**Background**

A service company leases delivery robots to hotels and repairs them itself. It wants an indoor robot with two separate cargo bays. Staff load it, it rides the lift alone, and it hands each guest the right goods. It will order 2,000 a year.

**Goals**

- Each bay carries 10 kg and takes a box 220 mm wide, 300 mm deep and 200 mm high.
- One bay opens without exposing the other, within 3 s, and nothing swings into the guest's space.
- A closing bay presses a hand with no more than 60 N.
- Half a litre of spilt drink stays in its bay.
- It travels at 1 m/s and runs 8 hours at an average of 60 W.
- Fully loaded, it stops within 0.7 m from full speed on a level floor with a friction of 0.4.
- It climbs ramps of 1 in 8 and crosses 8 mm thresholds in both directions.
- It stays put on a ramp without power, yet staff can push it aside, even with a flat battery.
- A technician changes the battery on site in 10 minutes.

**Constraints**

- At most 500 mm wide and 1,100 mm high. It turns on the spot within a 700 mm circle.
- At most 70 kg, so that two people can lift it over a step.
- 24 V supply. The existing dock has two horizontal electrode bars, 73 and 107 mm above the floor. The existing plug-in charger has a 5.5 x 2.1 mm plug.
- A red stop button cuts all motion without software.
- Building one costs at most €3,000, with tooling spread over three years.
- The maker cuts and bends sheet metal and assembles by hand. Mouldings are bought in. There is no money for press dies, and a mould may have one slide at most.

# The design

**What the robot weighs, and what that asks of it**

I budget 55 kg empty. A tally of the pieces comes nearer 61 kg, so I size grip and brakes for 61 kg plus 20 kg of cargo. A ramp of 1 in 8 is 7 degrees; I design for 8. There the slope pulls with 81 x 9.81 x sin 8° = 110 N, which is 55 N or 4.5 N m at each 165 mm drive wheel.

**Two bays within 500 mm**

Side by side, two 220 mm boxes use 440 mm and leave 60 mm for walls and door guides. Stacked bays fit a body 440 mm wide, with openings of 320 x 235 mm below and 320 x 290 mm above.

A hinged door would swing more than 300 mm toward the guest. An upper door that slid upward would reach 937 + 290 = 1,227 mm, past the limit. So the upper door slides down in front of the lower one, and the lower door slides up behind the upper one. Their faces lie 18 mm apart, and an open door overlaps the shut one. The price is that the open upper door still hides the lowest 27 mm of its opening.

**Turning inside a lift**

Two driven wheels on the middle axle turn the robot about its centre. With 80 mm corners the swept circle is 2 x (216 + 80) = 593 mm. An axle 150 mm further forward would sweep about 850 mm. Four swivel castors, all alike, carry the corners.

I choose bought hub motors with a rated 6.5 N m and 12 N m peak. A geared motor some 100 mm long inboard of each tyre would leave about 94 mm between the two, too little for the 134 mm wheel driver. At 139 rpm the hub gives 1.2 m/s. Its 6 N m spring-applied brake holds the 4.5 N m of the ramp without power.

**Keeping the tyres on the floor**

If all six wheels were rigid, the foot of an 8 degree ramp would leave the drive wheels hanging by 168 x sin 4° = 12 mm. So the castors are fixed and each drive wheel trails on an 8 mm steel arm, with 13 mm of travel each way between rubber buffers. A coil spring of 8.75 N/mm, closed by 16 mm, presses with 140 N. With the wheel's own weight a tyre carries 183 N on a level floor, empty or loaded.

The pivot lies 125 mm ahead of the axle and 53 mm above the floor. Driving forward therefore adds 53/125 = 0.42 of the thrust to the tyre's load, and braking takes as much away. At a friction of 0.4 a braking tyre keeps 183 / (1 + 0.42 x 0.4) = 157 N. Two of them slow 81 kg at 1.55 m/s², which takes 0.46 m from 1.2 m/s, plus 0.12 m for a reaction time of 0.1 s.

Down 8 degrees, the brakes' 2 x 6 / 0.0825 = 145 N leave only 35 N over the slope's pull. The controller therefore keeps to 0.5 m/s on ramps.

**A base that opens from the rear**

A bottom plate and a deck, both 4 mm steel, are joined by ten stacks of hexagon spacers. The castor plates and the front beam, 6 mm thick, are clamped between the two spacers of each stack. The 24 V, 20 Ah pack lies low behind the axle.

To reach it, a technician takes out four level screws, pulls back the rear shell and unplugs three leads. The pack's own plug and one strap screw then free it. The switches and the charging jack sit on a steel plate of the chassis, so they stay wired.

The scanner stands on the deck and looks out through a 25 mm gap between base and body. Inside the sill, floor sensors tilted down by 23 degrees meet the floor 650 mm ahead of the front castors, beyond the 0.58 m stopping distance.

**Doors that hold themselves but do not crush**

Each door hangs on a steel yoke and two linear guides. One worm gearmotor turns a cross shaft with a toothed belt at each side, so both sides rise together. The worm holds the door without power and saves a brake.

A turn moves the door 25 x 3 = 75 mm, so 100 rpm gives 125 mm/s. The upper door weighs 18 N and needs about 23 N to rise. The motor could pull 84 N; limiting its current leaves 37 N.

A worm cannot be pushed back by a trapped finger. The belt clamps therefore run in slots of the yoke with 25 mm of free travel. Over the last 25 mm down to the ledge a finger bears only the door's weight, and a hand can lift the door off it. A light beam along each shutting edge and the motor's current also reverse the door.

**Skins from moulds, structure from sheet**

At 2,000 a year over three years, injection moulds for the 3 mm ABS skins pay off. Vacuum-formed skins would need every boss and rib glued in by hand. The base shells are flame-retardant ABS, because they enclose the pack and the power board. Skins are drafted along one pull, and each base shell needs one slide.

Without press dies, the structural sheet is laser-cut, and bent where needed. The door masts are aluminium extrusions that give each guide its own step, so no bracket is needed under the rails. The rear uprights are standard 20 mm slotted profile. A vacuum-formed polypropylene tray lies in each bay.

**Leads, stop circuit and order of building**

The stop button feeds the coils of two relays in series and a transistor in the brake supply, so pressing it cuts wheels and doors and sets the brakes. The wheel leads hang in slack bows that take the arm's travel. The body's trunk climbs ahead of the right upright. The doors and the rear cover carry no wires.

The base is built first: plate, spacers, castors, arms, deck, power board, wheels, front shell. The body frame is built separately with its door drives, set on six posts and plugged in through a hand opening in its floor. Pack, rear shell, doors, liners, cap, side panels and rear cover follow. For service, a wheel comes out downward.

**Check against the brief**

- *Cargo, 2 x 10 kg and the box:* met. The tightest height is about 205 mm, over the lower tray's rear rim. The lower bay stands on 6 mm aluminium. The upper one's 10 kg, spread over the 1.5 mm steel shelf (387 x 1.5² / 6 = 145 mm³), bend it to about 98 x 346 / 8 / 145 = 29 MPa, and it yields at 140 MPa or more.
- *One bay at a time, nothing swinging out:* met. Both doors slide within the body's 440 x 490 mm outline, and the other door stays shut over its own opening.
- *Opening in 3 s:* met, 290 / 125 = 2.3 s.
- *Hand force of 60 N:* met for a steady push. The worst place is midway under the falling upper door: 37 + 18 − 5 of friction = 50 N. The peak as the running drive is stopped is to be tested.
- *Half a litre of spill:* met while standing on a level floor. The tray's rim is 24 mm high and keeps about 0.6 litre beside the largest box, where a rim of 14 mm would keep only about 0.3 litre. Missed on a ramp and in a full stop, where the tray runs over sooner. On 1 in 8 even an empty tray holds barely 0.5 litre, and braking at 1.55 m/s² tilts the drink further, by 9 degrees, so both misses remain for the buyer to judge.
- *Speed:* met, 1.2 m/s.
- *8 hours at 60 W:* to be tested, and missed once the pack ages. That is 480 Wh, exactly the pack's nominal content, with no reserve. A 30 Ah pack keeps 720 x 0.8 = 576 Wh when aged to 80 %. Built like the present one, on the same footprint, it would stand 75 x 1.5 = 112 mm high, but the computer's leads pass 93 mm above the bottom plate, and the switch plate's arch, through which the pack slides out, is 101 mm high. A pack of denser cells, or other places for both the computer and the switches, must be worked out.
- *Stopping:* met by calculation, 0.58 m.
- *Ramp:* met on torque and brakes. Standing nose-down on 8 degrees needs a friction of 55 / (183 − 23) = 0.34. At the ramp's foot the drive wheels hang 12 mm lower and a tyre keeps only 183 − 12 x 8.75 = 78 N, so grip there is to be tested.
- *Thresholds of 8 mm:* forward to be tested. The front castors need about 160 N, and the tyres give 230 N at a friction of 0.5. Missed in reverse: about 290 N is needed and 150 N is there. The robot must turn in the lift and leave forwards. The buyer must say whether that will do.
- *Pushing it aside:* met with a key switch while the pack has charge. Missed with a flat pack, because the brakes then lift only with the charger plugged in. A reserve battery must feed the whole brake circuit, so that the stop button still sets the brakes: 10 Wh / 20 W = 30 minutes.
- *Battery in 10 minutes:* to be tested.
- *Size:* met, 442 mm wide, about 990 mm high, 593 mm circle.
- *Mass:* met, 61 kg by the tally.
- *24 V, dock, charger and stop button:* met. Pack and drives are 24 V, the contacts lie at 90 ± 17 = 73 and 107 mm, the jack takes the 5.5 x 2.1 mm plug, and the button's own contacts cut the relay coils.
- *€3,000:* not costed. Die-free sheet metal, bought hub motors, four equal castors and worm drives without brakes serve it.

Weak spots remain. The springs that give grip also unload the castors: empty, a push of about 232 x 0.168 / 0.96 = 41 N at the cap, or only 232 x 0.136 / 0.96 = 33 N from the side, starts to lift a pair, and the body leans. Ballast, or castors set further apart with more arm travel, must keep it upright; a toppling test must set how much, within 70 kg, 500 mm and the 700 mm circle. Either costs grip: at 70 kg plus cargo the stop grows to 0.52 + 0.12 = 0.64 m, so stopping and ramps must then be checked again. The lifting grips lie 67 mm below the centre of mass, so the body can tip about them. A grip of 150 mm would take only one hand, and the other would have to steady the body. Each grip is therefore 220 mm long and takes both hands of a lifter, one about 80 mm ahead of the axle and one about 40 mm behind it, with the centre of mass between them. The leads that climb ahead of the right upright keep it from reaching further back. A trial lift must show that this keeps the body steady. There is no contact bumper. A contact strip round the base, clear of the dock, must cut the drives without software and set the brakes, but let the key lift them again to free a trapped person; tests must set the speed near people.

The contact strip, the cure for toppling, the larger pack and the reserve battery are not in the model that follows yet. Release waits for all three points below, for a costing and for the open tests:

1. Make it safe to touch and lean on.
2. Settle both batteries.
3. Ask the buyer about thresholds and the remaining spill.

design.py (build123d, millimetres) builds the pieces and their assembly, and ends with product, the parts list, where each made piece names the folder of its shop programs. Its other words: joins: how the copies of a body hold; rolls: how it runs on the floor; cables: drawn only; order: each copy with the way it comes from, and how far; show: about six seconds of the product at work; along: threaded on before the wire is fixed; carries: the load of its use; yearly: how many are made in a year; spec: the ratings, loads, sizes and flows of such a product; tools: tool points with their payload. Part 1 of 4:

FILE: design.py
"""Two-bay hotel delivery robot: differential-drive base on two sprung arms, cargo body, two belt-driven sliding doors."""

from math import asin, atan2, cos, degrees, hypot, radians, sin, tan

from build123d import *


# ---------------------------------------------------------------- outer shape
WIDTH, DEPTH, CORNER = 440, 490, 80
HALF_W, HALF_D = WIDTH / 2, DEPTH / 2
TANGENT = HALF_D - CORNER  # where the corners run into the sides
WALL, SEAM, EDGE_R, DRAFT, CORE_DRAFT = 3, 0.5, 2.5, 1, 0.6
SKIRT_Z, BAND_Z, BAND_LEAN = 32, 53, 16  # the band at the foot leans in by this angle
BASE_TOP, BODY_Z, SILL_TOP, LEDGE_Z = 221, 246, 270, 276
SLOT_Z, SIDE_SEAM, CAP_SEAM, RIM_Z = 318, 916, 938, 960
SEAM_DROP_X = 193  # the cap seam falls at 45 degrees from here outward
BASE_HALF_W, BASE_DRAFT = 221, 0.6
RAMP_Y, RAMP_RISE, RAMP_R = -75, 19, 10  # rear end of the scanner gap
LIP_INSET = 22
LIGHT_Z0, LIGHT_Z1, LIGHT_X, LIGHT_END = 159, 178, 87, -178
CREASE_Z, CREASE_ANGLE, CREASE_DEPTH = 108, 40, 1.4
LENS_PLAY, LENS_SEAT, LENS_T = 0.3, 2.5, 1.7
STOP_Z, STOP_D, STOP_H, DISH_D, DISH_FLOOR_D, DISH_DEPTH = 156, 30, 19, 54, 44, 14  # the knob stands 5 proud, for a flat palm
EYE_X, EYE_Z, EYE_D, EYE_PROUD, EYE_SEAT_D, EYE_CAN_D, EYE_BOSS = 14.5, 201, 14, 0.8, 12.4, 8, 10
# The left eye is ultrasonic. The right one is a depth camera that sees 60 degrees up and down: the robot's whole height from 455 ahead.
EYE_BODY, EYE_EARS, EYE_PLAY = (22, 20, 13), 31, 0.2
SCANNER_Y, SCANNER_D, SCANNER_BASE_H, SCANNER_HEAD_D, SCANNER_HEAD_H = -120, 98, 20, 72, 20
GRIP_Y, GRIP_Z, GRIP_L, GRIP_H = -20, 261, 220, 25  # for two hands, one on each side of the centre of mass; further back it would meet the floor grommet as the panel slides on
GRIP_DEPTH, GRIP_WALL = 45, 2.5  # its roof lies under the floor plate
SCREEN_TILT, SCREEN_Y, SLOPE_FOOT = 7, -125, -240
GLASS_W, GLASS_L, GLASS_T = 276, 176, 2
SCREEN_W, SCREEN_L, SCREEN_T, GLASS_PLAY = 240, 150, 9, 0.5
PLATEAU_W, PLATEAU_L, PLATEAU_R, CROWN_INSET = 300, 200, 16, 8
CROWN_ROWS = [(0, 0), (0.12, 0.07), (0.3, 0.27), (0.5, 0.53), (0.7, 0.78), (0.88, 0.95), (1, 1)]  # (way in, rise), rim to plateau

# ---------------------------------------------------------------- ribs, vents and bosses of the shells
INSIDE_R, SHUT_OFF = WALL / 2, 3.5  # where two walls meet; the lean of edges along which the halves of a mould shut on each other
RIB_T, COVER_RIBS, DOOR_RIB_INSET, DOOR_RIB_RISE = 1.6, (280, 450, 700), 15, 110
PANEL_RIBS, PANEL_RESTS, REST_Y, REST_L, REST_GAP = (730, 850), (430, 560, 670), 22, 12, 0.3  # ribs above the yoke's path, rests behind it
SILL_RIBS, SILL_RIB_Y, SILL_RIB_L = (55, 108), -227, 22
VENT_W, VENT_PITCH = 4, 9
BASE_VENT_X, BASE_VENT_Z, BASE_VENT_L, BASE_VENTS = 114, 88, 46, 6
COVER_VENT_Z, COVER_VENT_L, COVER_VENTS = 880, 110, 4
SOUND_L, SOUND_W, SOUND_PITCH, SOUND_SLOTS = 56, 3, 7, 5
BOSS_D = {2.9: 5.6, 4.2: 8, 4.8: 8.6}  # by screw
WELL_D = {3: 10, 4: 13}  # by screw, for its large washer
POST_HOLE_D, LAMP_HOLE_D, SMALL_BOSS, BOSS_STEP = 18, 7, 8, 16
LAP_T, LAP_L, LAP_Z, LAP_PLAY = 1.3, 5, (60, 235), 0.2  # the rear shell's side walls lap inside the front shell's
SKIRT_HOLE_D = 5  # for M4 under a large washer: it takes up the front shell's shrinkage
PEG_D, PEG_HOLE_D, PEG_PAST = 8, 8.8, 3  # the front shell's pegs in the deck's tabs
TAB_T, TAB_H, TAB_END, GUSSET_W = 2.4, 26, 175, 16  # the side panels' rear tabs, and the gussets of their studs

# ---------------------------------------------------------------- chassis
PLATE_T, PLATE_INSET, PLATE_BREAK = 4, 10, 0.5
PLATE_Z = SKIRT_Z + WALL
PLATE_TOP = PLATE_Z + PLATE_T
DECK_Z, DECK_HALF_W, DECK_HALF_D, DECK_TAB_Y, DECK_TAB_Z = 199, 204, 219, 228, 180
DECK_TAB_X = 70
DECK_TOP = DECK_Z + PLATE_T
CABLE_WAYS, WAY_L, WAY_W = (18, 192), 124, 24  # openings in the deck
EDGE_STRIP_X, EDGE_STRIP_L, EDGE_STRIP_LEG, EDGE_STRIP_T = 119, 50, 8, 1.5  # on the deck's rear edge, under the rear shell's leads
TRACK, WHEEL_D, TYRE_W, RIM_D, AXLE_D, AXLE_FLAT, AXLE_END, BRAKE_D = 340, 165, 46, 125, 16, 6.5, 84, 84
AXLE_Z = WHEEL_D / 2
# All four casters are fixed to the frame. Each drive wheel trails on an arm with a low pivot, and a coil spring presses it down with 140 N.
# With its own weight a tyre carries 183 N, and it rises or falls 13 to a buffer: enough for the foot and the crest of an 8 degree ramp.
PIVOT_Y, PIVOT_Z, BUMP = -125, 53, 6  # degrees upward
ARM_X, ARM_T, ARM_EYE = 70, 8, 17
SPRING_D, SPRING_WIRE, SPRING_COILS, SPRING_PRELOAD, SPRING_SEAT_D, SPRING_SEAT = 35, 4, 10, 16, 36, 4  # 8.75 N/mm
BRIDGE_T, FORK_T, FORK_BEND = 6, 6, 8
PIVOT_X, PIVOT_D, PIVOT_PLAY, SLEEVE_D, SLEEVE_L, SLEEVE_GAP = 50, 12, 0.3, 22, 64, 0.2
BUSH_D, BUSH_L, BUSH_FLANGE_D, BUSH_FLANGE_T, BUSH_PRESS = 14, 15, 20, 1, 0.04  # flanged plain bearing, ISO 3547
FORK_W = SLEEVE_L + 2 * (BUSH_FLANGE_T + PIVOT_PLAY + FORK_T)
FORK_L, FORK_EYE, FORK_HOLES, FORK_DOWELS = 40, 13, (32, 22), 22
BUFFER_D, BUFFER_H, BUFFER_STUD, BUMP_Y, DROOP_Y = 25, 15, 6, -38, -34
DOWEL_D, DOWEL_L, DOWEL_HOLE = 5, 10, 5.1  # ISO 2338, pressed into one piece and free in the other
BLOCK_W, BLOCK_L, BLOCK_Z, BLOCK_H, NOTCH_W, AXLE_SLOT_W = 48, 70, 65, 40, 40, 16.4
BLOCK_X = ARM_X + ARM_T + BLOCK_W / 2
BLOCK_HOLES, BLOCK_ROWS = 54, (8, 32)  # its screws: across, and above its foot
SPRING_Z = BLOCK_Z + BLOCK_H - SPRING_SEAT
SPRING_L = DECK_Z - SPRING_Z
DROOP_REACH, DROOP_RISE = DROOP_Y + BUFFER_D / 2 - PIVOT_Y, PLATE_TOP + BUFFER_H - PIVOT_Z  # from the pivot to where the block lands on its buffer
DROOP = round(degrees(asin((BLOCK_Z - PIVOT_Z) / hypot(DROOP_REACH, DROOP_RISE)) - atan2(DROOP_RISE, DROOP_REACH)), 1)
AXLE_CAP_W, AXLE_CAP_T, AXLE_CAP_GAP, AXLE_CAP_HOLES = 36, 6, 0.3, (20, 27)
CASTER_X, CASTER_YS, CASTER_H, CASTER_D, CASTER_TRAIL = 136, (-174, 162), 85, 63, 20
CASTER_TYRE_W, CASTER_TWIN, CASTER_BOLTS, CASTER_OPENING, CASTER_PLATE, CASTER_RACE = 15, 44, 45, 123, 3, 10
BRIDGE_TOP = CASTER_H + BRIDGE_T
SPACER_AF, SPACER_THREAD, SPACER_STUD = 13, 14, 14
FRONT_SPACERS, REAR_SPACERS = [(190, -120), (60, -205)], [(190, 104), (84, 210), (90, 100)]
GAP_POSTS = [(38, -62), (150, 25), (140, 160)]
BATTERY_W, BATTERY_L, BATTERY_H, BATTERY_Y, BATTERY_PLAY = 130, 180, 75, 112, 0.5  # it slides out rearward
BATTERY_FRONT, BATTERY_REAR, BATTERY_TOP = BATTERY_Y - BATTERY_L / 2, BATTERY_Y + BATTERY_L / 2, PLATE_TOP + BATTERY_H
CAGE_T, CAGE_L, CAGE_FOOT, CAGE_FOOT_L, CAGE_HOLE_X, CAGE_HOLE_YS = 2, 140, 20, 52, 80, (42, 72)
STRAP_W, STRAP_TONGUE, STRAP_SCREW_Z, PAD_L, PAD_T, PAD_FITTED = 30, 20, 128, 60, 3, 2
STRAP_Y = BATTERY_REAR + PAD_FITTED
DRIVER_Y, COMPUTER_Y, BOX_W, BOX_L, BOX_EARS, DRIVER_H, COMPUTER_H, SOCKET_H = -54, 105, 134, 96, (146, 60), 31, 40, 6
# The floor sensors look ahead and down from inside the sill: they see an edge 650 before the casters reach it.
# Loaded and at 1.2 m/s, with 0.1 s to react, the robot stops within 530 at a friction of 0.5 and within 600 at 0.4. Down 8 degrees it keeps to 0.5 m/s, and stops within 420.
LOOK_DOWN, LOOK_T, LOOK_KNEE, LOOK_LEG, LOOK_W = 23, 1.5, -183, 22, 316
LOOKS = {"Drop sensor": (20, (CASTER_X, -CASTER_X)), "Floor camera": (60, (0,))}  # width, places
LOOK_L, LOOK_H, LOOK_EAR, WINDOW_Y, WINDOW_L, WINDOW_MARGIN = 16, 12, 8, -220, 36, 12
CAMERA_W, CAMERA_H, CAMERA_Y0, CAMERA_Y1 = 90, 25, 207, 241
PANEL_Z, PANEL_W, PANEL_H, PANEL_PITCH, PANEL_HOLE, BEZEL_HOLE, FINGER_D, KEY_HOLE_D = 156, 112, 40, 34, 22.3, 29, 20, 26
# The switches and sockets sit in a steel plate on the chassis, so they stay wired when the rear shell comes off; the pack passes between its legs.
SWITCH_PLATE_T, SWITCH_PLATE_W, SWITCH_PLATE_TOP, ARCH_W, ARCH_Z, LEG_X, LEG_TONGUE = 2, 180, 197, 138, 140, 80, 12
TAIL_DEPTH = HALF_D - DECK_TAB_Y - SWITCH_PLATE_T - WALL  # of the rear shell's pocket and wells, which bear on that plate
CONTACT_Z, CONTACT_PITCH, CONTACT_L, CONTACT_W, CONTACT_T, CONTACT_HOLES = 90, 34, 90, 16, 6, 50
LUG_T, LUG_REACH, LUG_H, LUG_WINDOW = 0.8, 8, 10, (26, 11)
JACK_X, JACK_Z, JACK_D, JACK_L, JACK_EAR, JACK_WELL_D = 100, 128, 8, 13, 11, 16  # for a plug-in charger

# ---------------------------------------------------------------- body
FLOOR_T, SHELF_T, SHEET_T, BRACE_T = 6, 1.5, 2, 3
SINK_D = {3: 6.8, 5: 11.3, 6: 13.5}  # ISO 10642
FLOOR_TOP, SHELF_TOP, ROOF_Z = LEDGE_Z + FLOOR_T, 614, 920
ROOF_TOP = ROOF_Z + SHEET_T
FRAME_H = ROOF_Z - FLOOR_TOP
INNER_X, PLATE_FRONT, PLATE_REAR, TONGUE_X = 173, -158, 165, 160
UPRIGHT, UPRIGHT_Y = 20, 150  # 20 x 20 profile, slot 6
UPRIGHT_X = INNER_X + UPRIGHT / 2
WEB, MAST_STEP_Y, PORT_D = 4, -62, 10
MAST_PORTS = [(173, -150), (183, -55), (190, 34)]
BAY_W, BAY_R, BAY_LIP, BAY_PLAY, MOUTH_LEAD, LIP_LEAD = 320, 15, 2, 1.5, 2, 1
SEAL_Y, SEAL_W, SEAL_T = -169, 6, 3  # foam round each of the front frame's lips, which the liner squeezes to 2
BAYS = {"lower": (FLOOR_TOP, 235, 335), "upper": (SHELF_TOP, 290, 820)}  # deck, height of the opening, height of its brace
LINER_FRONT, LINER_REAR, LINER_BOSS, LAMP_DROP = -172, 205, 11, 48
BRACE_Y, BRACE_W = LINER_REAR + LINER_BOSS, 24
FASCIA_Y, FASCIA_HALF_W, FASCIA_TOP, TUNNEL_END, LIP_Y = -204, 184, 942, -158, -190
UPSTAND_L, UPSTAND_T, UPSTAND_H, FRAME_PLAY = 280, 2, 3, 0.3  # on the ledge, before the front frame's foot
BEAM_Y, BEAM_INSET, BEAM_SLOT, BEAM_W, BEAM_L = -180, 26, 5, 10, 20  # a light beam across each opening, along the edge that its door shuts on
JAMB_Y, DOOR_EDGE = -TANGENT + 1, -TANGENT - 1
SLOT_X, SLOT_W, FELT_T, FELT_W = 209, 6, 1.9, 6
SPEAKER_Y, SPEAKER_Z, SPEAKER_EARS, ANTENNA_X, ANTENNA_Z = 221, 570, 80, 100, 946
SPILL_W, SPILL_L, SPILL_H, SPILL_WALL, SPILL_Y = 270, 340, 24, 2, 22
STUD_Z, TAB_Z = (303, 810), (370, 640, 880)
KEY_D, KEY_SLOT, KEY_SHIFT, KEY_PLAY = 17, 10.6, 14, 0.2  # a side panel hooks into its mast's keyholes from the rear; they and the slot nuts leave it 1 of play in height
SADDLE_Z, SADDLE_H, SADDLE_REACH, RISER_PITCH = (420, 700), 12, 16, 8  # the risers climb ahead of the right upright, out of the way of tabs and braces
RISER_WAY, RISER_WAY_D = (UPRIGHT_X - 2, UPRIGHT_Y - UPRIGHT / 2 - SADDLE_REACH), 25
HAND_WAY, LID_SIZE, LID_T, LID_HOLES = (210, 114), (242, 134), 1.5, (228, 90)  # the floor's opening over the power board, and its steel lid

# ---------------------------------------------------------------- doors and their drives
DOORS = {  # inset from the outline, lower and upper edge; travel, yoke height, rail position and motor side
    "lower": dict(inset=18, z0=LEDGE_Z + 1, z1=610, travel=250, yoke=480, rail=-122, side=1),
    "upper": dict(inset=0, z0=567, z1=CAP_SEAM - 1, travel=-290, yoke=652, rail=-38, side=-1),
}
YOKE_H, YOKE_INSET, YOKE_END, DOOR_GAP, GUARD_T, RIM_W = 80, 10, -5, 3, 3, 12
FLAG_END, FLAG_LEAD = 8, 1.5  # the yoke's flag reaches an end switch so far before the buffer
RAIL_L, RAIL_PITCH, RAIL_HOLES, GUIDE_H, CARRIAGE_L, CARRIAGE_HOLES = 345, 25, 14, 13, 45, 20  # MGN12H
BUMPER_D, BUMPER_OFFSET, SWITCH_OFFSET, SWITCH_PAST, SWITCH_HOLES = 10, 11.5, 3, 17, 20
BELT_BEHIND, BELT_W, BELT_T, BELT_PITCH, PULLEY_TEETH = 42, 9, 1.2, 3, 25  # HTD 3M
# A door only hangs on its belt clamps, by slots in its yoke. The belts lift it, but over the last 25 of its way down they cannot press it:
# a finger on the ledge bears the door's weight alone, 18 N at most, and lifts it by as much with or without power.
DOOR_LIFT, CLAMP_RISE, CLAMP_PITCH, HANGER_PLAY = 25, 12, 18, 0.3
HANGER_D, HANGER_L, HANGER_FLANGE_D, HANGER_FLANGE_T = 4.5, 3, 7.5, 0.75  # flanged bushes that run in those slots
PULLEY_R, FLANGE_D, PULLEY_HUB = 11.55, 28, 8
SHAFT_D, SHAFT_FLAT, SHAFT_Z, BELT_CENTRES = 8, 3.5, 943, 630
IDLER_Z = SHAFT_Z - BELT_CENTRES
PILLOW_T, PILLOW_L, PILLOW_H, PILLOW_HOLES = 10, 46, 35, 34
BEARING_D, BEARING_W, BEARING_SEAT = 22, 7, 21.99  # 608 in an M7 seat
MOTOR_X, MOTOR_T, MOTOR_HOLES = 124, 30, [(y, z) for y in (14, -28) for z in (9, -9)]
MOTOR_COLLAR, MOTOR_FLOAT_D = -7, 5.5  # the motor finds its place on the shaft, in wide holes, before it is screwed tight
for door in DOORS.values():
    door["leg"] = HALF_W - door["inset"] - YOKE_INSET  # outer face of the yoke's legs
    door["seat"] = door["leg"] - SHEET_T - GUIDE_H  # face of the mast under the rail
    door["belt"] = door["rail"] + BELT_BEHIND
    door["ends"] = sorted((door["yoke"], door["yoke"] + door["travel"]))
LOWER, UPPER = DOORS["lower"], DOORS["upper"]

# ---------------------------------------------------------------- boards
BOARD_T, STANDOFF_L, STANDOFF_D = 1.6, 10, 4.2
POWER_SIZE, POWER_Y = (200, 104), 105
POWER_HOLES = [(x, y) for x in (-95, 10, 95) for y in (-29, 29)]
POWER_SOCKETS = {"drive": (-50, -44), "left brake": (-28, -44), "left light": (-18, -44), "eye": (-7, -44), "stop": (5, -44), "drive bus": (30, -44),
                 "right light": (42, -44), "right brake": (52, -44), "left drop": (66, -44), "right drop": (80, -44), "trunk": (88, 5),
                 "switch": (-82, 20), "battery": (-50, 44), "charge": (-10, 44), "jack": (4, 44), "left rear light": (16, 44), "computer": (29, 44), "release": (42, 44), "right rear light": (52, 44)}
DOOR_BOARD_SIZE, DOOR_BOARD_Y = (120, 76), 95
DOOR_BOARD_HOLES = [(x, y) for x in (-55, 55) for y in (-33, 33)]
DOOR_SOCKETS = {"trunk": (52, 12), "upper motor": (-52, -3), "lower motor": (-26, -31), "screen": (-8, -31), "switch 1": (10, -30), "switch 2": (20, -30),
                "switch 3": (30, -30), "switch 4": (40, -30), "lower beam": (-44, -30), "upper beam": (-54, -20), "lower lamp": (-40, 31), "upper lamp": (-28, 31)}
LIGHT_SIZE, LIGHT_HOLES, LIGHT_SOCKET, LED_ROW, LED_PITCH, LED_COUNT = (90, 34), [(-32, -9), (32, -9)], (0, -9), 8, 14, 6
LIGHT_BOARD_X, LIGHT_BOARD_Y = 140, -222

UP, DOWN, RIGHT, LEFT, REAR, FRONT = (0, 0, 1), (0, 0, -1), (1, 0, 0), (-1, 0, 0), (0, 1, 0), (0, -1, 0)
SIDES = (1, -1)
HANGING, STANDING = (Align.CENTER, Align.CENTER, Align.MAX), (Align.CENTER, Align.CENTER, Align.MIN)
CLEAR = {3: 3.4, 4: 4.5, 5: 5.5, 6: 6.6, 2.9: 3.4, 4.2: 4.5, 4.8: 5.5}  # clearance holes
PILOT = {2.9: 2.3, 4.2: 3.4, 4.8: 3.8}  # cored holes for thread-forming screws
PITCH = {3: 0.5, 4: 0.7, 5: 0.8, 6: 1, 8: 1, 22: 1}
WASHERS = {"ISO7089 M4": (4.3, 9, 0.8), "ISO7093 M3": (3.2, 9, 0.8), "ISO7093 M4": (4.3, 12, 1), "ISO7093 M5": (5.3, 15, 1.2), "ISO7093 M6": (6.4, 18, 1.6)}  # bore, outside, thickness
FAR = 1000


# ================================================================ planes, places and common features
def level(z):
    return Plane.XY.offset(z)


def across(y):
    """Sketch plane with x to the right and z up; it faces the front."""
    return Plane.XZ.offset(-y)


def along(x):
    """Sketch plane with y to the right and z up; it faces the right side."""
    return Plane.YZ.offset(x)


def facing(way, points):
    return [Plane(origin=p, z_dir=way).location for p in points]


def paired(points):
    """Each point and its mirror image on the left side."""
    return [(s * p[0], *p[1:]) for s in SIDES for p in points]


def grid(a, b):
    return [(u * a / 2, v * b / 2) for u in SIDES for v in SIDES]


def on_side(side, x, y, z):
    """A place that faces outward on the right (1) or left (-1) side, with its x toward the rear."""
    return Plane(origin=(side * x, y, z), x_dir=REAR, z_dir=(side, 0, 0)).location


def each(places, inner):
    return [place * at for place in places for at in inner]


def right_side(places):
    return [at for at in places if at.position.X > 0]


def holes(places, d, depth, start=0):
    """Holes that begin start under each place and run depth further against its z."""
    with Locations(*[at * Pos(0, 0, -start) for at in places]):
        Cylinder(d / 2, depth, align=HANGING, mode=Mode.SUBTRACT)


def cones(places, d, length, start=0, draft=DRAFT, mode=Mode.ADD):
    """Drafted bosses whose free ends lie start under each place."""
    with Locations(*[at * Pos(0, 0, -start) for at in places]):
        Cone(d / 2 + length * tan(radians(draft)), d / 2, length, align=HANGING, mode=mode)


def cored(places, d, depth, start=0, draft=CORE_DRAFT):
    """Deep moulded holes, with draft."""
    with Locations(*[at * Pos(0, 0, -start) for at in places]):
        Cone(d / 2 - depth * tan(radians(draft)), d / 2, depth, align=HANGING, mode=Mode.SUBTRACT)


def stepped(places, depth, start):
    """The hole of a long boss for a 4.8 screw: wide at first, so that its core pin is stiff."""
    cored(places, CLEAR[4.8] + 0.2, BOSS_STEP, start)
    cored(places, PILOT[4.8] + 0.2, depth - BOSS_STEP, start + BOSS_STEP)


def flipped(places):
    return [at * Rot(180, 0, 0) for at in places]


def behind(screws, grip):
    """The places of the nuts on screws that pass through grip."""
    return flipped([at * Pos(0, 0, -grip) for at in screws])


def lifted(places, by):
    return [at * Pos(0, 0, by) for at in places]


def outline(inset, z):
    with BuildSketch(level(z)) as plan:
        RectangleRounded(WIDTH - 2 * inset, DEPTH - 2 * inset, CORNER - inset)
    return plan.sketch


def profile(plane, points, radius=0, corners=None):
    """A polygon; radius rounds the corners listed, or all."""
    area = sum(a[0] * b[1] - a[1] * b[0] for a, b in zip(points, points[1:] + points[:1]))
    with BuildSketch(plane) as shape:
        Polygon(*(points if area > 0 else points[::-1]), align=None)
        if radius:
            fillet([shape.vertices().sort_by_distance((*points[k], 0))[0] for k in corners or range(len(points))], radius)
    return shape.sketch


def symmetric(half):
    return half + [(-x, y) for x, y in reversed(half)]


def folded(plane, line, t, radius=None):
    """The section of sheet t thick that lies left of the line, with its bends."""
    radius, line = radius or t, [Vector(p) for p in line]
    ways = [(b - a).normalized() for a, b in zip(line, line[1:])]
    lefts = [Vector(-w.Y, w.X) for w in ways]
    other = [p + (a + b) * (t / (1 + a.dot(b))) for p, a, b in zip(line, lefts[:1] + lefts, lefts + lefts[-1:])]
    with BuildSketch(plane) as section:
        Polygon(*[(p.X, p.Y) for p in line + other[::-1]], align=None)
        for k in range(1, len(line) - 1):
            turns_left = ways[k - 1].cross(ways[k]).Z > 0
            inside, outside = (other[k], line[k]) if turns_left else (line[k], other[k])
            fillet(section.vertices().sort_by_distance(inside)[0], radius)
            fillet(section.vertices().sort_by_distance(outside)[0], radius + t)
    return section.sketch


def block(x, y, z, mode=Mode.ADD):
    """A box between two values on each axis."""
    with Locations((sum(x) / 2, sum(y) / 2, sum(z) / 2)):
        Box(abs(x[1] - x[0]), abs(y[1] - y[0]), abs(z[1] - z[0]), mode=mode)


def turned(points, axis=Axis.Z, mode=Mode.ADD):
    """Revolves points (radius, distance along the axis) about Z or X."""
    revolve(profile(Plane.XZ, points if axis == Axis.Z else [(x, r) for r, x in points]), axis, mode=mode)


def roots(part, wall):
    """The edges along which pockets and wells stand on the face that lies in the plane wall; screw bosses are left out."""
    faces = [f for f in part.faces().filter_by(wall) if wall.contains(f.center(), 0.01)]
    return [e for f in faces for ring in f.inner_wires() if ring.length > 4 * WELL_D[3] for e in ring.edges()]


def mirrored(part):
    with BuildPart() as left:
        add(part)
        mirror(about=Plane.YZ, mode=Mode.REPLACE)
    return left.part


# ================================================================ where things sit
ENDS = [Pos(), Rot(0, 0, 180)]  # front and rear, or right and left
WHEELS = [end * Pos(TRACK / 2, 0, AXLE_Z) for end in ENDS]
BLOCKS = [end * Pos(BLOCK_X, 0, BLOCK_Z) for end in ENDS]
FLAT_Z = AXLE_Z - AXLE_FLAT - BLOCK_Z
CAP_SCREWS = facing(DOWN, [(*p, FLAT_Z - AXLE_CAP_T) for p in grid(*AXLE_CAP_HOLES)])
BLOCK_SCREWS = facing(LEFT, [(-BLOCK_W / 2 - ARM_T, s * BLOCK_HOLES / 2, z) for s in SIDES for z in BLOCK_ROWS])
BLOCK_DOWELS = facing(LEFT, [(-BLOCK_W / 2, s * BLOCK_HOLES / 2, BLOCK_H / 2) for s in SIDES])
SPRINGS = [Pos(s * BLOCK_X, 0, SPRING_Z) for s in SIDES]
PIVOTS = [Pos(s * PIVOT_X, PIVOT_Y, PIVOT_Z) for s in SIDES]
SLEEVE_ENDS, SHAFT_ENDS = ([facing(way, [(way[0] * length / 2, 0, 0)])[0] for way in (RIGHT, LEFT)] for length in (SLEEVE_L, FORK_W))
FORK_SCREWS = facing(UP, [(*p, BRIDGE_TOP - PIVOT_Z) for p in grid(*FORK_HOLES)])
FORK_PINS = facing(UP, [(0, s * FORK_DOWELS / 2, CASTER_H - PIVOT_Z) for s in SIDES])
DECK_BUFFERS = facing(DOWN, paired([(ARM_X + ARM_T / 2, BUMP_Y, DECK_Z)]) + paired([(BLOCK_X, 0, DECK_Z)]))  # the second pair centres the springs
DROOP_BUFFERS = facing(UP, paired([(BLOCK_X, DROOP_Y, PLATE_TOP)]))
CASTERS = [Pos(s * CASTER_X, y) for y in CASTER_YS for s in SIDES]
CASTER_SCREWS = each(CASTERS, facing(UP, [(*p, BRIDGE_TOP) for p in grid(CASTER_BOLTS, CASTER_BOLTS)]))
STACKS = paired(REAR_SPACERS + FRONT_SPACERS)
PLATE_SCREWS = facing(DOWN, [(*p, PLATE_Z) for p in STACKS])
DECK_SCREWS = facing(UP, [(*p, DECK_TOP) for p in STACKS])
POST_SCREWS = facing(DOWN, [(*p, DECK_Z) for p in paired(GAP_POSTS)])
FLOOR_SCREWS = facing(UP, [(*p, FLOOR_TOP) for p in paired(GAP_POSTS)])
CAGE_SCREWS = facing(UP, paired([(CAGE_HOLE_X, y, PLATE_TOP + CAGE_T) for y in CAGE_HOLE_YS]))
STRAP_SCREWS = facing(REAR, [(0, STRAP_Y + CAGE_T, STRAP_SCREW_Z)])
BOXES = [Pos(0, DRIVER_Y, PLATE_TOP), Pos(0, COMPUTER_Y, DECK_Z) * Rot(0, 180, 0)]  # the computer hangs under the deck, with its sockets downward
EAR_SCREWS = facing(UP, [(*p, 2) for p in grid(*BOX_EARS)])
LOOK_Z = LEDGE_Z - WALL - LOOK_T
LOOK_SLOPE = Pos(0, LOOK_KNEE, LOOK_Z) * Rot(LOOK_DOWN, 0, 0)
LOOK_PLACES = {name: [LOOK_SLOPE * Pos(x, LOOK_L / 2 + 2 - LOOK_LEG) * Rot(0, 180, 0) for x in xs] for name, (_, xs) in LOOKS.items()}
LOOK_EARS = {name: facing(UP, paired([((width + LOOK_EAR) / 2, 0, 2)])) for name, (width, _) in LOOKS.items()}
LOOK_SCREWS = [at for name in LOOKS for at in each(LOOK_PLACES[name], LOOK_EARS[name])]
SCANNER = Pos(0, SCANNER_Y, DECK_TOP)
SCANNER_SCREWS = facing(DOWN, [(*p, -PLATE_T) for p in grid(56, 56)])
CAMERA = Pos(0, CAMERA_Y0, DECK_TOP)
CAMERA_SCREWS = facing(DOWN, paired([(22.5, 5, -PLATE_T)]))
POWER_BOARD = Pos(0, POWER_Y, DECK_Z + STANDOFF_L)
DOOR_BOARD = Pos(0, DOOR_BOARD_Y, ROOF_Z + STANDOFF_L)
POWER_SCREWS = [POWER_BOARD * Pos(*p, BOARD_T) for p in POWER_HOLES]
DOOR_BOARD_SCREWS = [DOOR_BOARD * Pos(*p, BOARD_T) for p in DOOR_BOARD_HOLES]

# Both base shells are drawn as the front one stands; the rear one is turned round.
SKIRT_SCREWS = facing(DOWN, paired([(60, -HALF_D + 16, SKIRT_Z), (HALF_W - 16, -70, SKIRT_Z)]))
NOSE_PEGS = facing(REAR, paired([(DECK_TAB_X, -DECK_TAB_Y + PLATE_T, DECK_TAB_Z)]))
SWITCH_PLATE_Y = -DECK_TAB_Y - SWITCH_PLATE_T
SWITCH_PLATE_SCREWS = facing(FRONT, paired([(DECK_TAB_X, SWITCH_PLATE_Y, DECK_TAB_Z)]))
TAIL_SCREWS = facing(FRONT, paired([(45, SWITCH_PLATE_Y - WALL, 190), (LEG_X, SWITCH_PLATE_Y - WALL, 64)]))
STOP = facing(FRONT, [(0, -HALF_D + DISH_DEPTH, STOP_Z)])
CAMERA_EYE, SONIC_EYE = (across(-HALF_D).location * Pos(s * EYE_X, EYE_Z) for s in SIDES)
EYE_SCREWS = [Pos(s * EYE_EARS / 2, 0, -EYE_BOSS - 2) * Rot(180, 0, 0) for s in SIDES]
PANEL = facing(FRONT, [(k * PANEL_PITCH, SWITCH_PLATE_Y, PANEL_Z) for k in (1, 0, -1)])
JACK = facing(FRONT, [(JACK_X, SWITCH_PLATE_Y, JACK_Z)])
HATCH = across(-HALF_D).location * Pos(0, PANEL_Z)
HATCH_SCREWS = [Pos(s * (PANEL_W / 2 + 10), 0, SHELF_T) for s in SIDES]
CONTACT_BLOCK = across(-HALF_D).location * Pos(0, CONTACT_Z)
CONTACTS = [Pos(0, s * CONTACT_PITCH / 2, SHEET_T) for s in SIDES]
CONTACT_THREADS = [Pos(k * CONTACT_HOLES / 2, 0, CONTACT_T) for k in (-1, 0, 1)]
LUGS = each([ENDS[1] * CONTACT_BLOCK], flipped(CONTACTS))
CONTACT_SCREWS = flipped(each(CONTACTS, [Pos(s * CONTACT_HOLES / 2, 0, -SHEET_T - WALL) for s in SIDES]))
STRIP_BOARDS = [across(LIGHT_BOARD_Y + BOARD_T).location * Pos(s * LIGHT_BOARD_X, (LIGHT_Z0 + LIGHT_Z1) / 2 - LED_ROW) for s in SIDES]
LIGHT_SCREWS = flipped([Pos(*p) for p in LIGHT_HOLES])

FRAME_ENDS = paired(MAST_PORTS + [(UPRIGHT_X, UPRIGHT_Y)])
FOOT_SCREWS = facing(DOWN, [(*p, LEDGE_Z) for p in FRAME_ENDS])
ROOF_SCREWS = facing(UP, [(*p, ROOF_TOP) for p in FRAME_ENDS])
LEDGE_SCREWS = facing(DOWN, paired([(x, -170, LOOK_Z - WALL) for x in (40, 112)]))
SILL_SCREWS = facing(DOWN, paired([(130, -75, LEDGE_Z - WALL)]))
SHELF_SCREW_Z = SHELF_TOP - 12
SHELF_SCREWS = [at for s in SIDES for at in flipped([on_side(s, INNER_X - SHELF_T, y, SHELF_SCREW_Z) for y in (-137, -76, UPRIGHT_Y)])]
FASCIA_SCREWS = facing(FRONT, paired([(80, LIP_Y - WALL, SHELF_SCREW_Z), (80, LIP_Y - WALL, ROOF_Z + 12)]))
KEYHOLES = [on_side(s, LOWER["seat"], LOWER["rail"], z) for s in SIDES for z in STUD_Z]
STUDS = behind(KEYHOLES, WEB + KEY_PLAY)
TABS = facing(REAR, paired([(UPRIGHT_X, UPRIGHT_Y + UPRIGHT / 2 + TAB_T, z) for z in TAB_Z]))
SADDLES = [Pos(UPRIGHT_X, UPRIGHT_Y - UPRIGHT / 2, z) * ENDS[1] for z in SADDLE_Z]
LID_SCREWS = facing(UP, [(x, POWER_Y + y, FLOOR_TOP) for x, y in grid(*LID_HOLES)])
TOP_SCREWS = facing(DOWN, paired([(196, -142, ROOF_Z), (196, 95, ROOF_Z)]))
BRACES = [Pos(0, 0, bay[2]) for bay in BAYS.values()]
BRACE_SCREWS = facing(REAR, paired([(UPRIGHT_X, UPRIGHT_Y + UPRIGHT / 2 + BRACE_T, 0)]))
LINER_SCREWS = facing(REAR, paired([(75, BRACE_Y + BRACE_T, 0)]))
COVER_SCREWS = facing(REAR, paired([(120, BRACE_Y + BRACE_T + WALL, 0)]))
NUT_Z = sorted([*TAB_Z, *(bay[2] for bay in BAYS.values())])
SLOT_NUTS = ([Plane(origin=(s * INNER_X, UPRIGHT_Y, SHELF_SCREW_Z), x_dir=REAR, z_dir=(-s, 0, 0)).location for s in SIDES]
             + [Plane(origin=(s * UPRIGHT_X, UPRIGHT_Y + UPRIGHT / 2, z), x_dir=RIGHT, z_dir=REAR).location for z in NUT_Z for s in SIDES])
LAMPS = {name: across(LINER_REAR + SMALL_BOSS + BOARD_T).location * Pos(0, deck + high - LAMP_DROP) for name, (deck, high, _) in BAYS.items()}
SPEAKER = Plane(origin=(0, SPEAKER_Y, SPEAKER_Z), x_dir=RIGHT, z_dir=REAR).location
SPEAKER_SCREWS = [Pos(s * SPEAKER_EARS / 2, 0, 2) for s in SIDES]
ANTENNAS = [across(HALF_D - WALL).location * Pos(s * ANTENNA_X, SIDE_SEAM) * Rot(DRAFT, 0, 0) * Pos(0, ANTENNA_Z - SIDE_SEAM) for s in SIDES]
OPENINGS = {name: Pos(0, 0, deck + WALL + BAY_PLAY + BAY_LIP + high / 2) for name, (deck, high, _) in BAYS.items()}
BEAMS = [OPENINGS[name] * Pos(-BAY_W / 2 - BAY_LIP, FASCIA_Y, t * (BAYS[name][1] / 2 - BEAM_INSET)) * Rot(0, 0, -DRAFT) * Pos(0, BEAM_Y - FASCIA_Y) for name, t in zip(BAYS, (-1, 1))]
FELT_L = UPPER["yoke"] + YOKE_H / 2 + 8 - SLOT_Z
FELTS = [Pos(s * (SLOT_X + t * (SLOT_W - FELT_T) / 2), JAMB_Y + FELT_W / 2, SLOT_Z) for t in (-1, 1) for s in SIDES]

SCREEN = Pos(0, SCREEN_Y, RIM_Z + (SCREEN_Y - SLOPE_FOOT) * tan(radians(SCREEN_TILT))) * Rot(SCREEN_TILT, 0, 0)
SCREEN_BACK = -GLASS_T - SCREEN_T
SCREEN_STRAP_X, SCREEN_STRAP_W, SCREEN_FOOT, FOOT_PILOT_L = 100, 16, 14, 7.2
SCREEN_SCREWS = facing(DOWN, [(*p, SCREEN_BACK - SHELF_T) for p in grid(2 * SCREEN_STRAP_X, 110)])
SCREEN_KNEES = [(SCREEN * Pos(0, s * (SCREEN_L / 2 + 9), SCREEN_BACK)).position for s in (-1, 1)]
SCREEN_FEET = facing(DOWN, [(0, p.Y + s * SCREEN_FOOT, p.Z - SHELF_T) for s, p in zip((-1, 1), SCREEN_KNEES)])
SCREEN_STRAPS = [Pos(s * SCREEN_STRAP_X, 0) for s in SIDES]

# Lists of four run: lower right, lower left, upper right, upper left.
LEGS = [(d, s) for d in DOORS.values() for s in SIDES]
RAILS = [on_side(s, d["seat"], d["rail"], sum(d["ends"]) / 2) for d, s in LEGS]
RAIL_BORES = [Pos(0, (k - (RAIL_HOLES - 1) / 2) * RAIL_PITCH, 3.5) for k in range(RAIL_HOLES)]
RAIL_SCREWS = each(RAILS, [RAIL_BORES[k] for k in (0, 2, 5, 8, 11, 13)])
CARRIAGES = [on_side(s, d["seat"], d["rail"], d["yoke"]) for d, s in LEGS]
CARRIAGE_SCREWS = each(CARRIAGES, [Pos(*p, GUIDE_H + SHEET_T) for p in grid(CARRIAGE_HOLES, CARRIAGE_HOLES)])
BUMPERS = [on_side(s, d["seat"], d["rail"] - BUMPER_OFFSET, z + t * (CARRIAGE_L + BUMPER_D) / 2) for d, s in LEGS for t, z in zip((-1, 1), d["ends"])]
SWITCHES = [on_side(1, d["seat"], d["belt"] + SWITCH_OFFSET, z + t * SWITCH_PAST) for d in DOORS.values() for t, z in zip((-1, 1), d["ends"])]
SWITCH_SCREWS = each(SWITCHES, [Pos(0, s * SWITCH_HOLES / 2, 4) for s in SIDES])
CLAMPS = [on_side(s, d["seat"] + GUIDE_H, d["belt"] - PULLEY_R, d["yoke"] + CLAMP_RISE) for d, s in LEGS]
CLAMP_BOSSES = [(-9, s * CLAMP_PITCH / 2) for s in SIDES]
HANGERS = [at * Pos(x, s * y) for at, (_, s) in zip(CLAMPS, LEGS) for x, y in CLAMP_BOSSES]  # the upper one of each pair carries the door
CLAMP_SCREWS = lifted(HANGERS, HANGER_L)
PULLEYS = [Plane(origin=(s * d["seat"], d["belt"], SHAFT_Z), x_dir=UP, z_dir=(s, 0, 0)).location for d, s in LEGS]
BELTS = [on_side(s, d["seat"], d["belt"], (SHAFT_Z + IDLER_Z) / 2) for d, s in LEGS]
IDLERS = [on_side(s, d["seat"], d["belt"], IDLER_Z) for d, s in LEGS]
PILLOWS = [Pos(s * (d["seat"] - PULLEY_HUB), d["belt"], ROOF_TOP) * ENDS[s < 0] for d, s in LEGS]
PILLOW_SCREWS = facing(DOWN, [(-PILLOW_T / 2, s * PILLOW_HOLES / 2, -SHEET_T) for s in SIDES])
BEARINGS = [at * Pos(0, 0, -PULLEY_HUB - BEARING_W) for at in PULLEYS]
MOTORS = [Pos(d["side"] * MOTOR_X, d["belt"], SHAFT_Z) * end for d, end in zip(DOORS.values(), ENDS)]
MOTOR_SCREWS = facing(LEFT, [(-SHEET_T, y, z) for y, z in MOTOR_HOLES])
BRACKET_SCREWS = facing(DOWN, [(-17, y, ROOF_Z - SHAFT_Z) for y in (14, -28)])
SET_SCREWS = {name: facing(UP, [(x, d["belt"], SHAFT_Z + SHAFT_FLAT + 5) for x in (d["seat"] - 3.5, 3.5 - d["seat"], d["side"] * (MOTOR_X + MOTOR_COLLAR))]) for name, d in DOORS.items()}
DOOR_SCREWS = {name: facing(REAR, [(x, -HALF_D + d["inset"] + YOKE_INSET + SHEET_T, d["yoke"] + z) for x in (-110, 0, 110) for z in (-25, 25)]) for name, d in DOORS.items()}
ROOF_WAY, ROOF_WAY_D = (178, -34), 20


# ================================================================ base shells
def base_plan(inset, z):
    wide = [(BASE_HALF_W - inset + y * tan(radians(BASE_DRAFT)), y) for y in (-HALF_D + inset, 30)]
    return profile(level(z), symmetric(wide), CORNER - inset, (0, 3))


def base_body(inset, front):
    """The base as one solid, inset from its skin; the front half has the floor and rear wall of the scanner gap."""
    with BuildPart() as body:
        extrude(base_plan(inset, BAND_Z), amount=BODY_Z - SEAM - BAND_Z + (inset > 0) * 10)
        extrude(-base_plan(inset, BAND_Z).face(), amount=BAND_Z - SKIRT_Z - inset, taper=BAND_LEAN)
        if front:
            fall = tan(radians(2 * BASE_DRAFT))
            foot = BASE_TOP + (RAMP_Y + HALF_D) * fall
            line = [(-HALF_D - 10, BASE_TOP - 10 * fall), (RAMP_Y, foot), (RAMP_Y + RAMP_RISE, foot + RAMP_RISE), (10, foot + RAMP_RISE + (10 - RAMP_Y - RAMP_RISE) * fall)]
            line = [(y + 0.4 * inset, z - inset) for y, z in line]
            extrude(profile(along(0), line + [(line[-1][0], FAR), (line[0][0], FAR)], RAMP_R, (1, 2)), amount=WIDTH, both=True, mode=Mode.SUBTRACT)
        split(bisect_by=across(5 if inset else -SEAM / 2), keep=Keep.TOP)
        if inset in (0, WALL):
            radius = INSIDE_R if inset else EDGE_R
            fillet([e for e in body.edges() if e.bounding_box().max.Z < SKIRT_Z + inset + 0.01 and e.center().Y < -1], radius)
            if front:
                tops = [f for f in body.faces() if f.normal_at().Z > 0.3]
                fillet([e for f in tops for e in f.edges() if sum(e in g.edges() for g in tops) == 1 and e.center().Y < -1], radius)
    return body.part


def lip_opening(front):
    """The plan inside a shell's lip. The rear one's lip has no screws, and narrows toward its open end."""
    if front:
        return base_plan(LIP_INSET, 0)
    x = BASE_HALF_W - LIP_INSET - TANGENT * tan(radians(BASE_DRAFT))
    return profile(level(0), symmetric([(x + (y + TANGENT) * tan(radians(SHUT_OFF)), y) for y in (LIP_INSET - HALF_D, 30)]), CORNER - LIP_INSET, (0, 3))


def light_window(grow=0):
    """The prism of the right light strip, seen from the front."""
    slant = tan(radians(CREASE_ANGLE))
    z0, z1, x = LIGHT_Z0 - grow, LIGHT_Z1 + grow, LIGHT_X - grow * 2
    with BuildPart() as prism:
        extrude(profile(across(LIGHT_END + grow), [(x, z0), (WIDTH, z0), (WIDTH, z1), (x + (z1 - z0) * slant, z1)], 2 + grow / 2, (0, 3)), amount=CORNER)
    return prism.part


def lens_body(grow):
    """The part of that prism that lies ahead of the lens's seat."""
    with BuildPart() as body:
        add(light_window(grow))
        extrude(base_plan(LENS_T, CREASE_Z), amount=BASE_TOP, mode=Mode.SUBTRACT)
    return body.part


def crease():
    """The shallow scoop under the right light strip, whose edge is one arm of the V."""
    high = LIGHT_Z0 - CREASE_Z
    flank = Vector(cos(radians(CREASE_ANGLE)), 0, -sin(radians(CREASE_ANGLE))) + Vector(0, -2, 0)
    with BuildPart() as scoop:
        block((0, WIDTH), (-HALF_D - 1, LIGHT_END - 1), (CREASE_Z + 2, LIGHT_Z0 + 1))
        extrude(base_plan(0, CREASE_Z), amount=hypot(high, CREASE_DEPTH) + 5, dir=(0, CREASE_DEPTH, high), mode=Mode.SUBTRACT)
        split(bisect_by=Plane(origin=(LIGHT_X - 1, -HALF_D, LIGHT_Z0), z_dir=flank), keep=Keep.TOP)
    return scoop.part


def base_shell(front):
    with BuildPart() as bosses:
        seats = each(STRIP_BOARDS, LIGHT_SCREWS)
        cones(seats, 5.2, 25, BOARD_T, CORE_DRAFT + BASE_DRAFT)
        cored(seats, PILOT[2.9] + 0.2, 20, BOARD_T, CORE_DRAFT + BASE_DRAFT)
    with BuildPart() as room:
        add(base_body(WALL, front))
        add(bosses.part, mode=Mode.SUBTRACT)
    with BuildPart() as shell:
        add(base_body(0, front))
        add(room.part, mode=Mode.SUBTRACT)
        extrude(lip_opening(front), amount=PLATE_TOP, mode=Mode.SUBTRACT)
        for cut in [lens_body(0), light_window(-LENS_SEAT)] + [crease()] * front:
            add([cut, mirrored(cut)], mode=Mode.SUBTRACT)
    return shell.part


def stop_dish(grow=0):
    with BuildPart() as dish:
        with Locations(STOP[0] * Pos(0, 0, -grow)):
            Cone(DISH_FLOOR_D / 2 + grow, DISH_D / 2 + grow, DISH_DEPTH, align=STANDING)
        fillet(dish.edges().filter_by(GeomType.CIRCLE).sort_by(Axis.Y)[-1], 3 + grow)
    return dish.part


def scanner_notch():
    with BuildPart() as notch:
        r, length, lean = SCANNER_D / 2 + 2, 200, radians(SHUT_OFF)
        with BuildSketch(level(DECK_TOP + 10)):
            with Locations((0, SCANNER_Y)):
                Circle(r)
            with Locations((0, SCANNER_Y - r * sin(lean))):
                Trapezoid(2 * (r * cos(lean) + length * tan(lean)), length, 90 - SHUT_OFF, rotation=180, align=(Align.CENTER, Align.MAX))
        extrude(amount=BODY_Z)
    return notch.part


def caster_notches():
    """Room in the skirt's lip for the front casters as they swivel."""
    with BuildPart() as notches:
        with BuildSketch(level(SKIRT_Z)):
            with Locations(*CASTERS[:2]):
                Circle(CASTER_OPENING / 2)
        extrude(amount=WALL + 1)
    return notches.part

def laps(way, grow=0):
    """The tongues that stand out from a shell's side walls (way 1), or the rebates for them (way -1)."""
    with BuildPart() as tongues:
        for s in SIDES:
            with BuildSketch(Plane(origin=(s * (BASE_HALF_W - WALL + LAP_T / 2 + 0.1), -SEAM / 2, sum(LAP_Z) / 2), x_dir=RIGHT, z_dir=(0, way, 0))):
                Rectangle(LAP_T + 2 * grow, LAP_Z[1] - LAP_Z[0] + 8 * grow)
                if grow:
                    with Locations((-s * LAP_T, 0)):
                        Rectangle(2 * LAP_T, LAP_Z[1] - LAP_Z[0] + 8 * grow)
            extrude(amount=LAP_L + grow, taper=2 * DRAFT)
    return tongues.part


def make_front_shell():
    with BuildPart() as shell:
        add(base_shell(True))
        add(scanner_notch(), mode=Mode.SUBTRACT)
        add([caster_notches(), laps(-1, LAP_PLAY)], mode=Mode.SUBTRACT)
        holes(SKIRT_SCREWS, SKIRT_HOLE_D, WALL)
        add(stop_dish(WALL))
        fillet(roots(shell, across(WALL - HALF_D)), INSIDE_R)
        add(stop_dish(), mode=Mode.SUBTRACT)
        chamfer([e for e in shell.edges().filter_by(GeomType.CIRCLE) if abs(e.radius - DISH_D / 2) < 0.01], 1)
        holes(STOP, PANEL_HOLE, WALL)  # IEC 60947-5-1, 22 mm
        cones(behind([SONIC_EYE], EYE_BOSS), EYE_SEAT_D + 4, EYE_BOSS - 2, draft=2)
        holes([SONIC_EYE], EYE_SEAT_D, EYE_BOSS + 2)
        holes([CAMERA_EYE], EYE_D + 2 * EYE_PLAY, WALL)
        cones(each([CAMERA_EYE], EYE_SCREWS), BOSS_D[2.9], EYE_BOSS - 2, 2, draft=2)
        holes(each([CAMERA_EYE], EYE_SCREWS), PILOT[2.9], 8.2, 2)
        reach = HALF_D - DECK_TAB_Y + PLATE_T + PEG_PAST
        cones(NOSE_PEGS, PEG_D, reach - 2, -PEG_PAST)
        holes(NOSE_PEGS, PEG_D / 2, reach - WALL, -PEG_PAST)
        chamfer([e for e in shell.edges().filter_by(GeomType.CIRCLE) if abs(e.radius - PEG_D / 2) < 0.01], 1)
    return shell.part


def service_pocket(grow=0):
    with BuildPart() as pocket:
        with BuildSketch(across(-HALF_D + TAIL_DEPTH + grow)):
            with Locations((0, PANEL_Z)):
                RectangleRounded(PANEL_W + 2 * grow, PANEL_H + 2 * grow, 8 + grow)
        extrude(amount=TAIL_DEPTH, taper=-2)
        fillet(pocket.edges().group_by(Axis.Y)[-1], INSIDE_R + grow)
    return pocket.part


def wells(seats, depth, grow=0, d=WELL_D[3]):
    """Counterbored wells that carry a screw head depth under the skin."""
    with BuildPart() as well:
        cones(flipped([at * Pos(0, 0, -grow) for at in seats]), d + 1.4 * grow, depth, draft=1.5)
    return well.part


def tail_recesses(grow=0):
    return [service_pocket(grow), wells(TAIL_SCREWS, TAIL_DEPTH, grow), wells(lifted(JACK, WALL), TAIL_DEPTH, grow, JACK_WELL_D)]


def make_rear_shell():
    """Its lip slides under the bottom plate, its tongues enter the front shell, and four level screws hold it."""
    with BuildPart() as shell:
        add(base_shell(False))
        add([*tail_recesses(WALL), laps(1)])
        fillet(roots(shell, across(WALL - HALF_D)), INSIDE_R)
        cones(flipped([HATCH * at * Pos(0, 0, -SHELF_T - 11) for at in HATCH_SCREWS]), BOSS_D[2.9], 9, draft=2)
        add(tail_recesses(), mode=Mode.SUBTRACT)
        holes(TAIL_SCREWS, CLEAR[3], WALL)
        holes(PANEL, BEZEL_HOLE, WALL, -WALL)
        holes(JACK, JACK_WELL_D - WALL, WALL, -WALL)
        holes(each([HATCH], HATCH_SCREWS), PILOT[2.9], 11, SHELF_T)
        holes(each([CONTACT_BLOCK], CONTACT_SCREWS), CLEAR[4], WALL)
        with BuildSketch(across(-HALF_D + WALL)):
            with Locations((0, DECK_TOP + CAMERA_H / 2)):
                SlotOverall(CAMERA_W - 6, CAMERA_H - 5)
            with Locations(*paired([(BASE_VENT_X, BASE_VENT_Z)])):
                with GridLocations(0, VENT_PITCH, 1, BASE_VENTS):
                    SlotOverall(BASE_VENT_L, VENT_W)
            with Locations(*[(0, CONTACT_Z + at.position.Y) for at in CONTACTS]):
                SlotOverall(*LUG_WINDOW)
        extrude(amount=WALL, mode=Mode.SUBTRACT)
    return shell.part


def make_right_lens():
    with BuildPart() as lens:
        extrude(base_plan(0, LIGHT_Z0), amount=LIGHT_Z1 - LIGHT_Z0)
        add(lens_body(-LENS_PLAY), mode=Mode.INTERSECT)
    return lens.part


def make_left_lens():
    return mirrored(make_right_lens())


def make_service_hatch():
    with BuildPart() as hatch:
        with BuildSketch():
            RectangleRounded(PANEL_W + 34, PANEL_H + 10, 8)
        extrude(amount=SHELF_T)
        holes(HATCH_SCREWS, CLEAR[2.9], SHELF_T)
        holes([Pos(PANEL_PITCH, 0, SHELF_T)], FINGER_D, SHELF_T)  # to the main switch
        holes([Pos(-PANEL_PITCH, 0, SHELF_T)], KEY_HOLE_D, SHELF_T)  # for the brake release's key
    return hatch.part


def make_contact_block():
    with BuildPart() as carrier:
        with BuildSketch():
            RectangleRounded(CONTACT_L + 16, CONTACT_PITCH + CONTACT_W + 16, 6)
            with Locations(*[(0, at.position.Y) for at in CONTACTS]):
                SlotOverall(*LUG_WINDOW, mode=Mode.SUBTRACT)  # the lug is clamped on the brass alone
        extrude(amount=SHEET_T)
        with BuildSketch(level(SHEET_T)):
            with Locations(*[(0, at.position.Y) for at in CONTACTS]):
                RectangleRounded(CONTACT_L + 5, CONTACT_W + 5, 2)
                Rectangle(CONTACT_L + 1, CONTACT_W + 1, mode=Mode.SUBTRACT)
        extrude(amount=2)
        holes(CONTACT_SCREWS, CLEAR[4], SHEET_T, WALL)
    return carrier.part


def make_charging_contact():
    with BuildPart() as bar:
        Box(CONTACT_L, CONTACT_W, CONTACT_T, align=STANDING)
        holes(CONTACT_THREADS, 4, CONTACT_T)
    return bar.part


# ================================================================ body shells
SILL_REAR, LEDGE_REAR, SILL_END = -45, -156, JAMB_Y - SEAM


def sill_body(inset):
    with BuildPart() as body:
        extrude(-outline(inset, SILL_TOP).face(), amount=SILL_TOP - BODY_Z - inset, taper=DRAFT)
        fillet(body.edges().group_by(Axis.Z)[0], INSIDE_R if inset else EDGE_R)
    return body.part


def sill_wells(grow=0):
    return [wells(seats, seats[0].position.Z - BODY_Z, grow, WELL_D[4]) for seats in (LEDGE_SCREWS, SILL_SCREWS)]


def make_sill():
    with BuildPart() as sill:
        add(sill_body(0))
        add(sill_body(WALL), mode=Mode.SUBTRACT)
        split(bisect_by=across(SILL_END), keep=Keep.TOP)
        wide, grip_x, grip_y = HALF_W - WALL - 1, HALF_W - GRIP_DEPTH - GRIP_WALL - 1, GRIP_Y - GRIP_L / 2 - GRIP_WALL - 1
        extrude(profile(level(BODY_Z), symmetric([(wide, SILL_END), (wide, grip_y), (grip_x, grip_y), (grip_x, SILL_REAR)])), amount=WALL)
        add(sill_wells(WALL))
        fillet(roots(sill, level(BODY_Z + WALL)), INSIDE_R)
        with BuildSketch(level(BODY_Z)):
            for width, xs in LOOKS.values():
                with Locations(*[(x, WINDOW_Y) for x in xs]):
                    RectangleRounded(width + WINDOW_MARGIN, WINDOW_L, 4)  # for the floor sensors
        extrude(amount=WALL, mode=Mode.SUBTRACT)
        with BuildSketch(level(BODY_Z + WALL)):
            with Locations(*paired([(x, SILL_RIB_Y) for x in SILL_RIBS])):
                Rectangle(2, SILL_RIB_L)  # ribs under the ledge
        extrude(amount=LEDGE_Z - BODY_Z - 2 * WALL, taper=CORE_DRAFT)
        add(sill_wells(), mode=Mode.SUBTRACT)
        holes(LEDGE_SCREWS + SILL_SCREWS, CLEAR[4], WALL)
        holes(facing(DOWN, paired([(*GAP_POSTS[0], BODY_Z)])), POST_HOLE_D, WALL)
    return sill.part


def make_ledge():
    with BuildPart() as ledge:
        extrude(outline(0, SILL_TOP + SEAM), amount=LEDGE_Z - SILL_TOP - SEAM, taper=DRAFT)
        fillet(ledge.edges().group_by(Axis.Z)[-1], EDGE_R)
        extrude(outline(WALL, SILL_TOP), amount=LEDGE_Z - SILL_TOP - WALL, mode=Mode.SUBTRACT)
        split(bisect_by=across(SILL_END), keep=Keep.TOP)
        block((WALL + 1 - HALF_W, HALF_W - WALL - 1), (SILL_END, LEDGE_REAR), (LEDGE_Z - WALL, LEDGE_Z))
        with BuildSketch(level(LEDGE_Z)):
            with Locations((0, FASCIA_Y - FRAME_PLAY - UPSTAND_T / 2)):
                SlotOverall(UPSTAND_L, UPSTAND_T)
        extrude(amount=UPSTAND_H, taper=DRAFT)
        holes(LEDGE_SCREWS, CLEAR[4], WALL, WALL + LOOK_T)
    return ledge.part


def door_top(drop):
    """All that lies under the cap's seam, lowered by drop, ahead of the side panels."""
    half = [(WIDTH, 0), (WIDTH, SIDE_SEAM - drop), (SEAM_DROP_X + CAP_SEAM - SIDE_SEAM - drop / 2, SIDE_SEAM - drop), (SEAM_DROP_X - drop / 2, CAP_SEAM - drop)]
    with BuildPart() as prism:
        extrude(profile(across(JAMB_Y), symmetric(half), 10, (3, 4)), amount=DEPTH)
    return prism.part


def finger_guard(d, inset):
    """A rim inside a door's lower edge, which spreads its force. The upper door's leaves only the running gap to the lower door."""
    y, z = d["inset"] + WALL - HALF_D, d["z0"]
    lean = (DOOR_EDGE - y) * tan(radians(CORE_DRAFT))
    with BuildPart() as rim:
        extrude(profile(along(0), [(y, z), (DOOR_EDGE, z + lean), (DOOR_EDGE, z + GUARD_T - lean), (y, z + GUARD_T)]), amount=HALF_W, both=True)
        extrude(outline(d["inset"] + WALL / 2, z), amount=GUARD_T, mode=Mode.INTERSECT)
        extrude(outline(inset, z), amount=GUARD_T, mode=Mode.SUBTRACT)
    return rim.part


def door_panel(name):
    d = DOORS[name]
    with BuildPart() as panel:
        extrude(outline(d["inset"], d["z0"]), amount=d["z1"] - d["z0"])
        extrude(outline(d["inset"] + WALL, d["z0"]), amount=d["z1"] - d["z0"], mode=Mode.SUBTRACT)
        split(bisect_by=across(DOOR_EDGE), keep=Keep.TOP)
        if name == "upper":
            add(door_top(CAP_SEAM - d["z1"]), mode=Mode.INTERSECT)
        add(finger_guard(d, LOWER["inset"] + (RIM_W if name == "lower" else -DOOR_GAP)))
        rim_top = panel.faces().filter_by(lambda f: f.normal_at().Z > 0.9).sort_by(Axis.Z)[0]
        skin = panel.faces().filter_by(lambda f: f.area > rim_top.area and f.center().Z > d["z0"] + GUARD_T)
        fillet([e for e in rim_top.edges() if e in skin.edges()], INSIDE_R)
        cones(DOOR_SCREWS[name], BOSS_D[2.9], YOKE_INSET - WALL, SHEET_T)
        holes(DOOR_SCREWS[name], PILOT[2.9], 8.2, SHEET_T)
        with BuildSketch(across(-HALF_D + d["inset"] + WALL)):
            with Locations(*[(0, z) for z in (d["z0"] + DOOR_RIB_INSET, d["z1"] - DOOR_RIB_INSET, d["yoke"] + DOOR_RIB_RISE)]):
                Rectangle(WIDTH - 2 * CORNER, RIB_T)  # ribs
        extrude(amount=-WALL)
    return panel.part


def make_upper_door():
    return door_panel("upper")


def make_lower_door():
    return door_panel("lower")
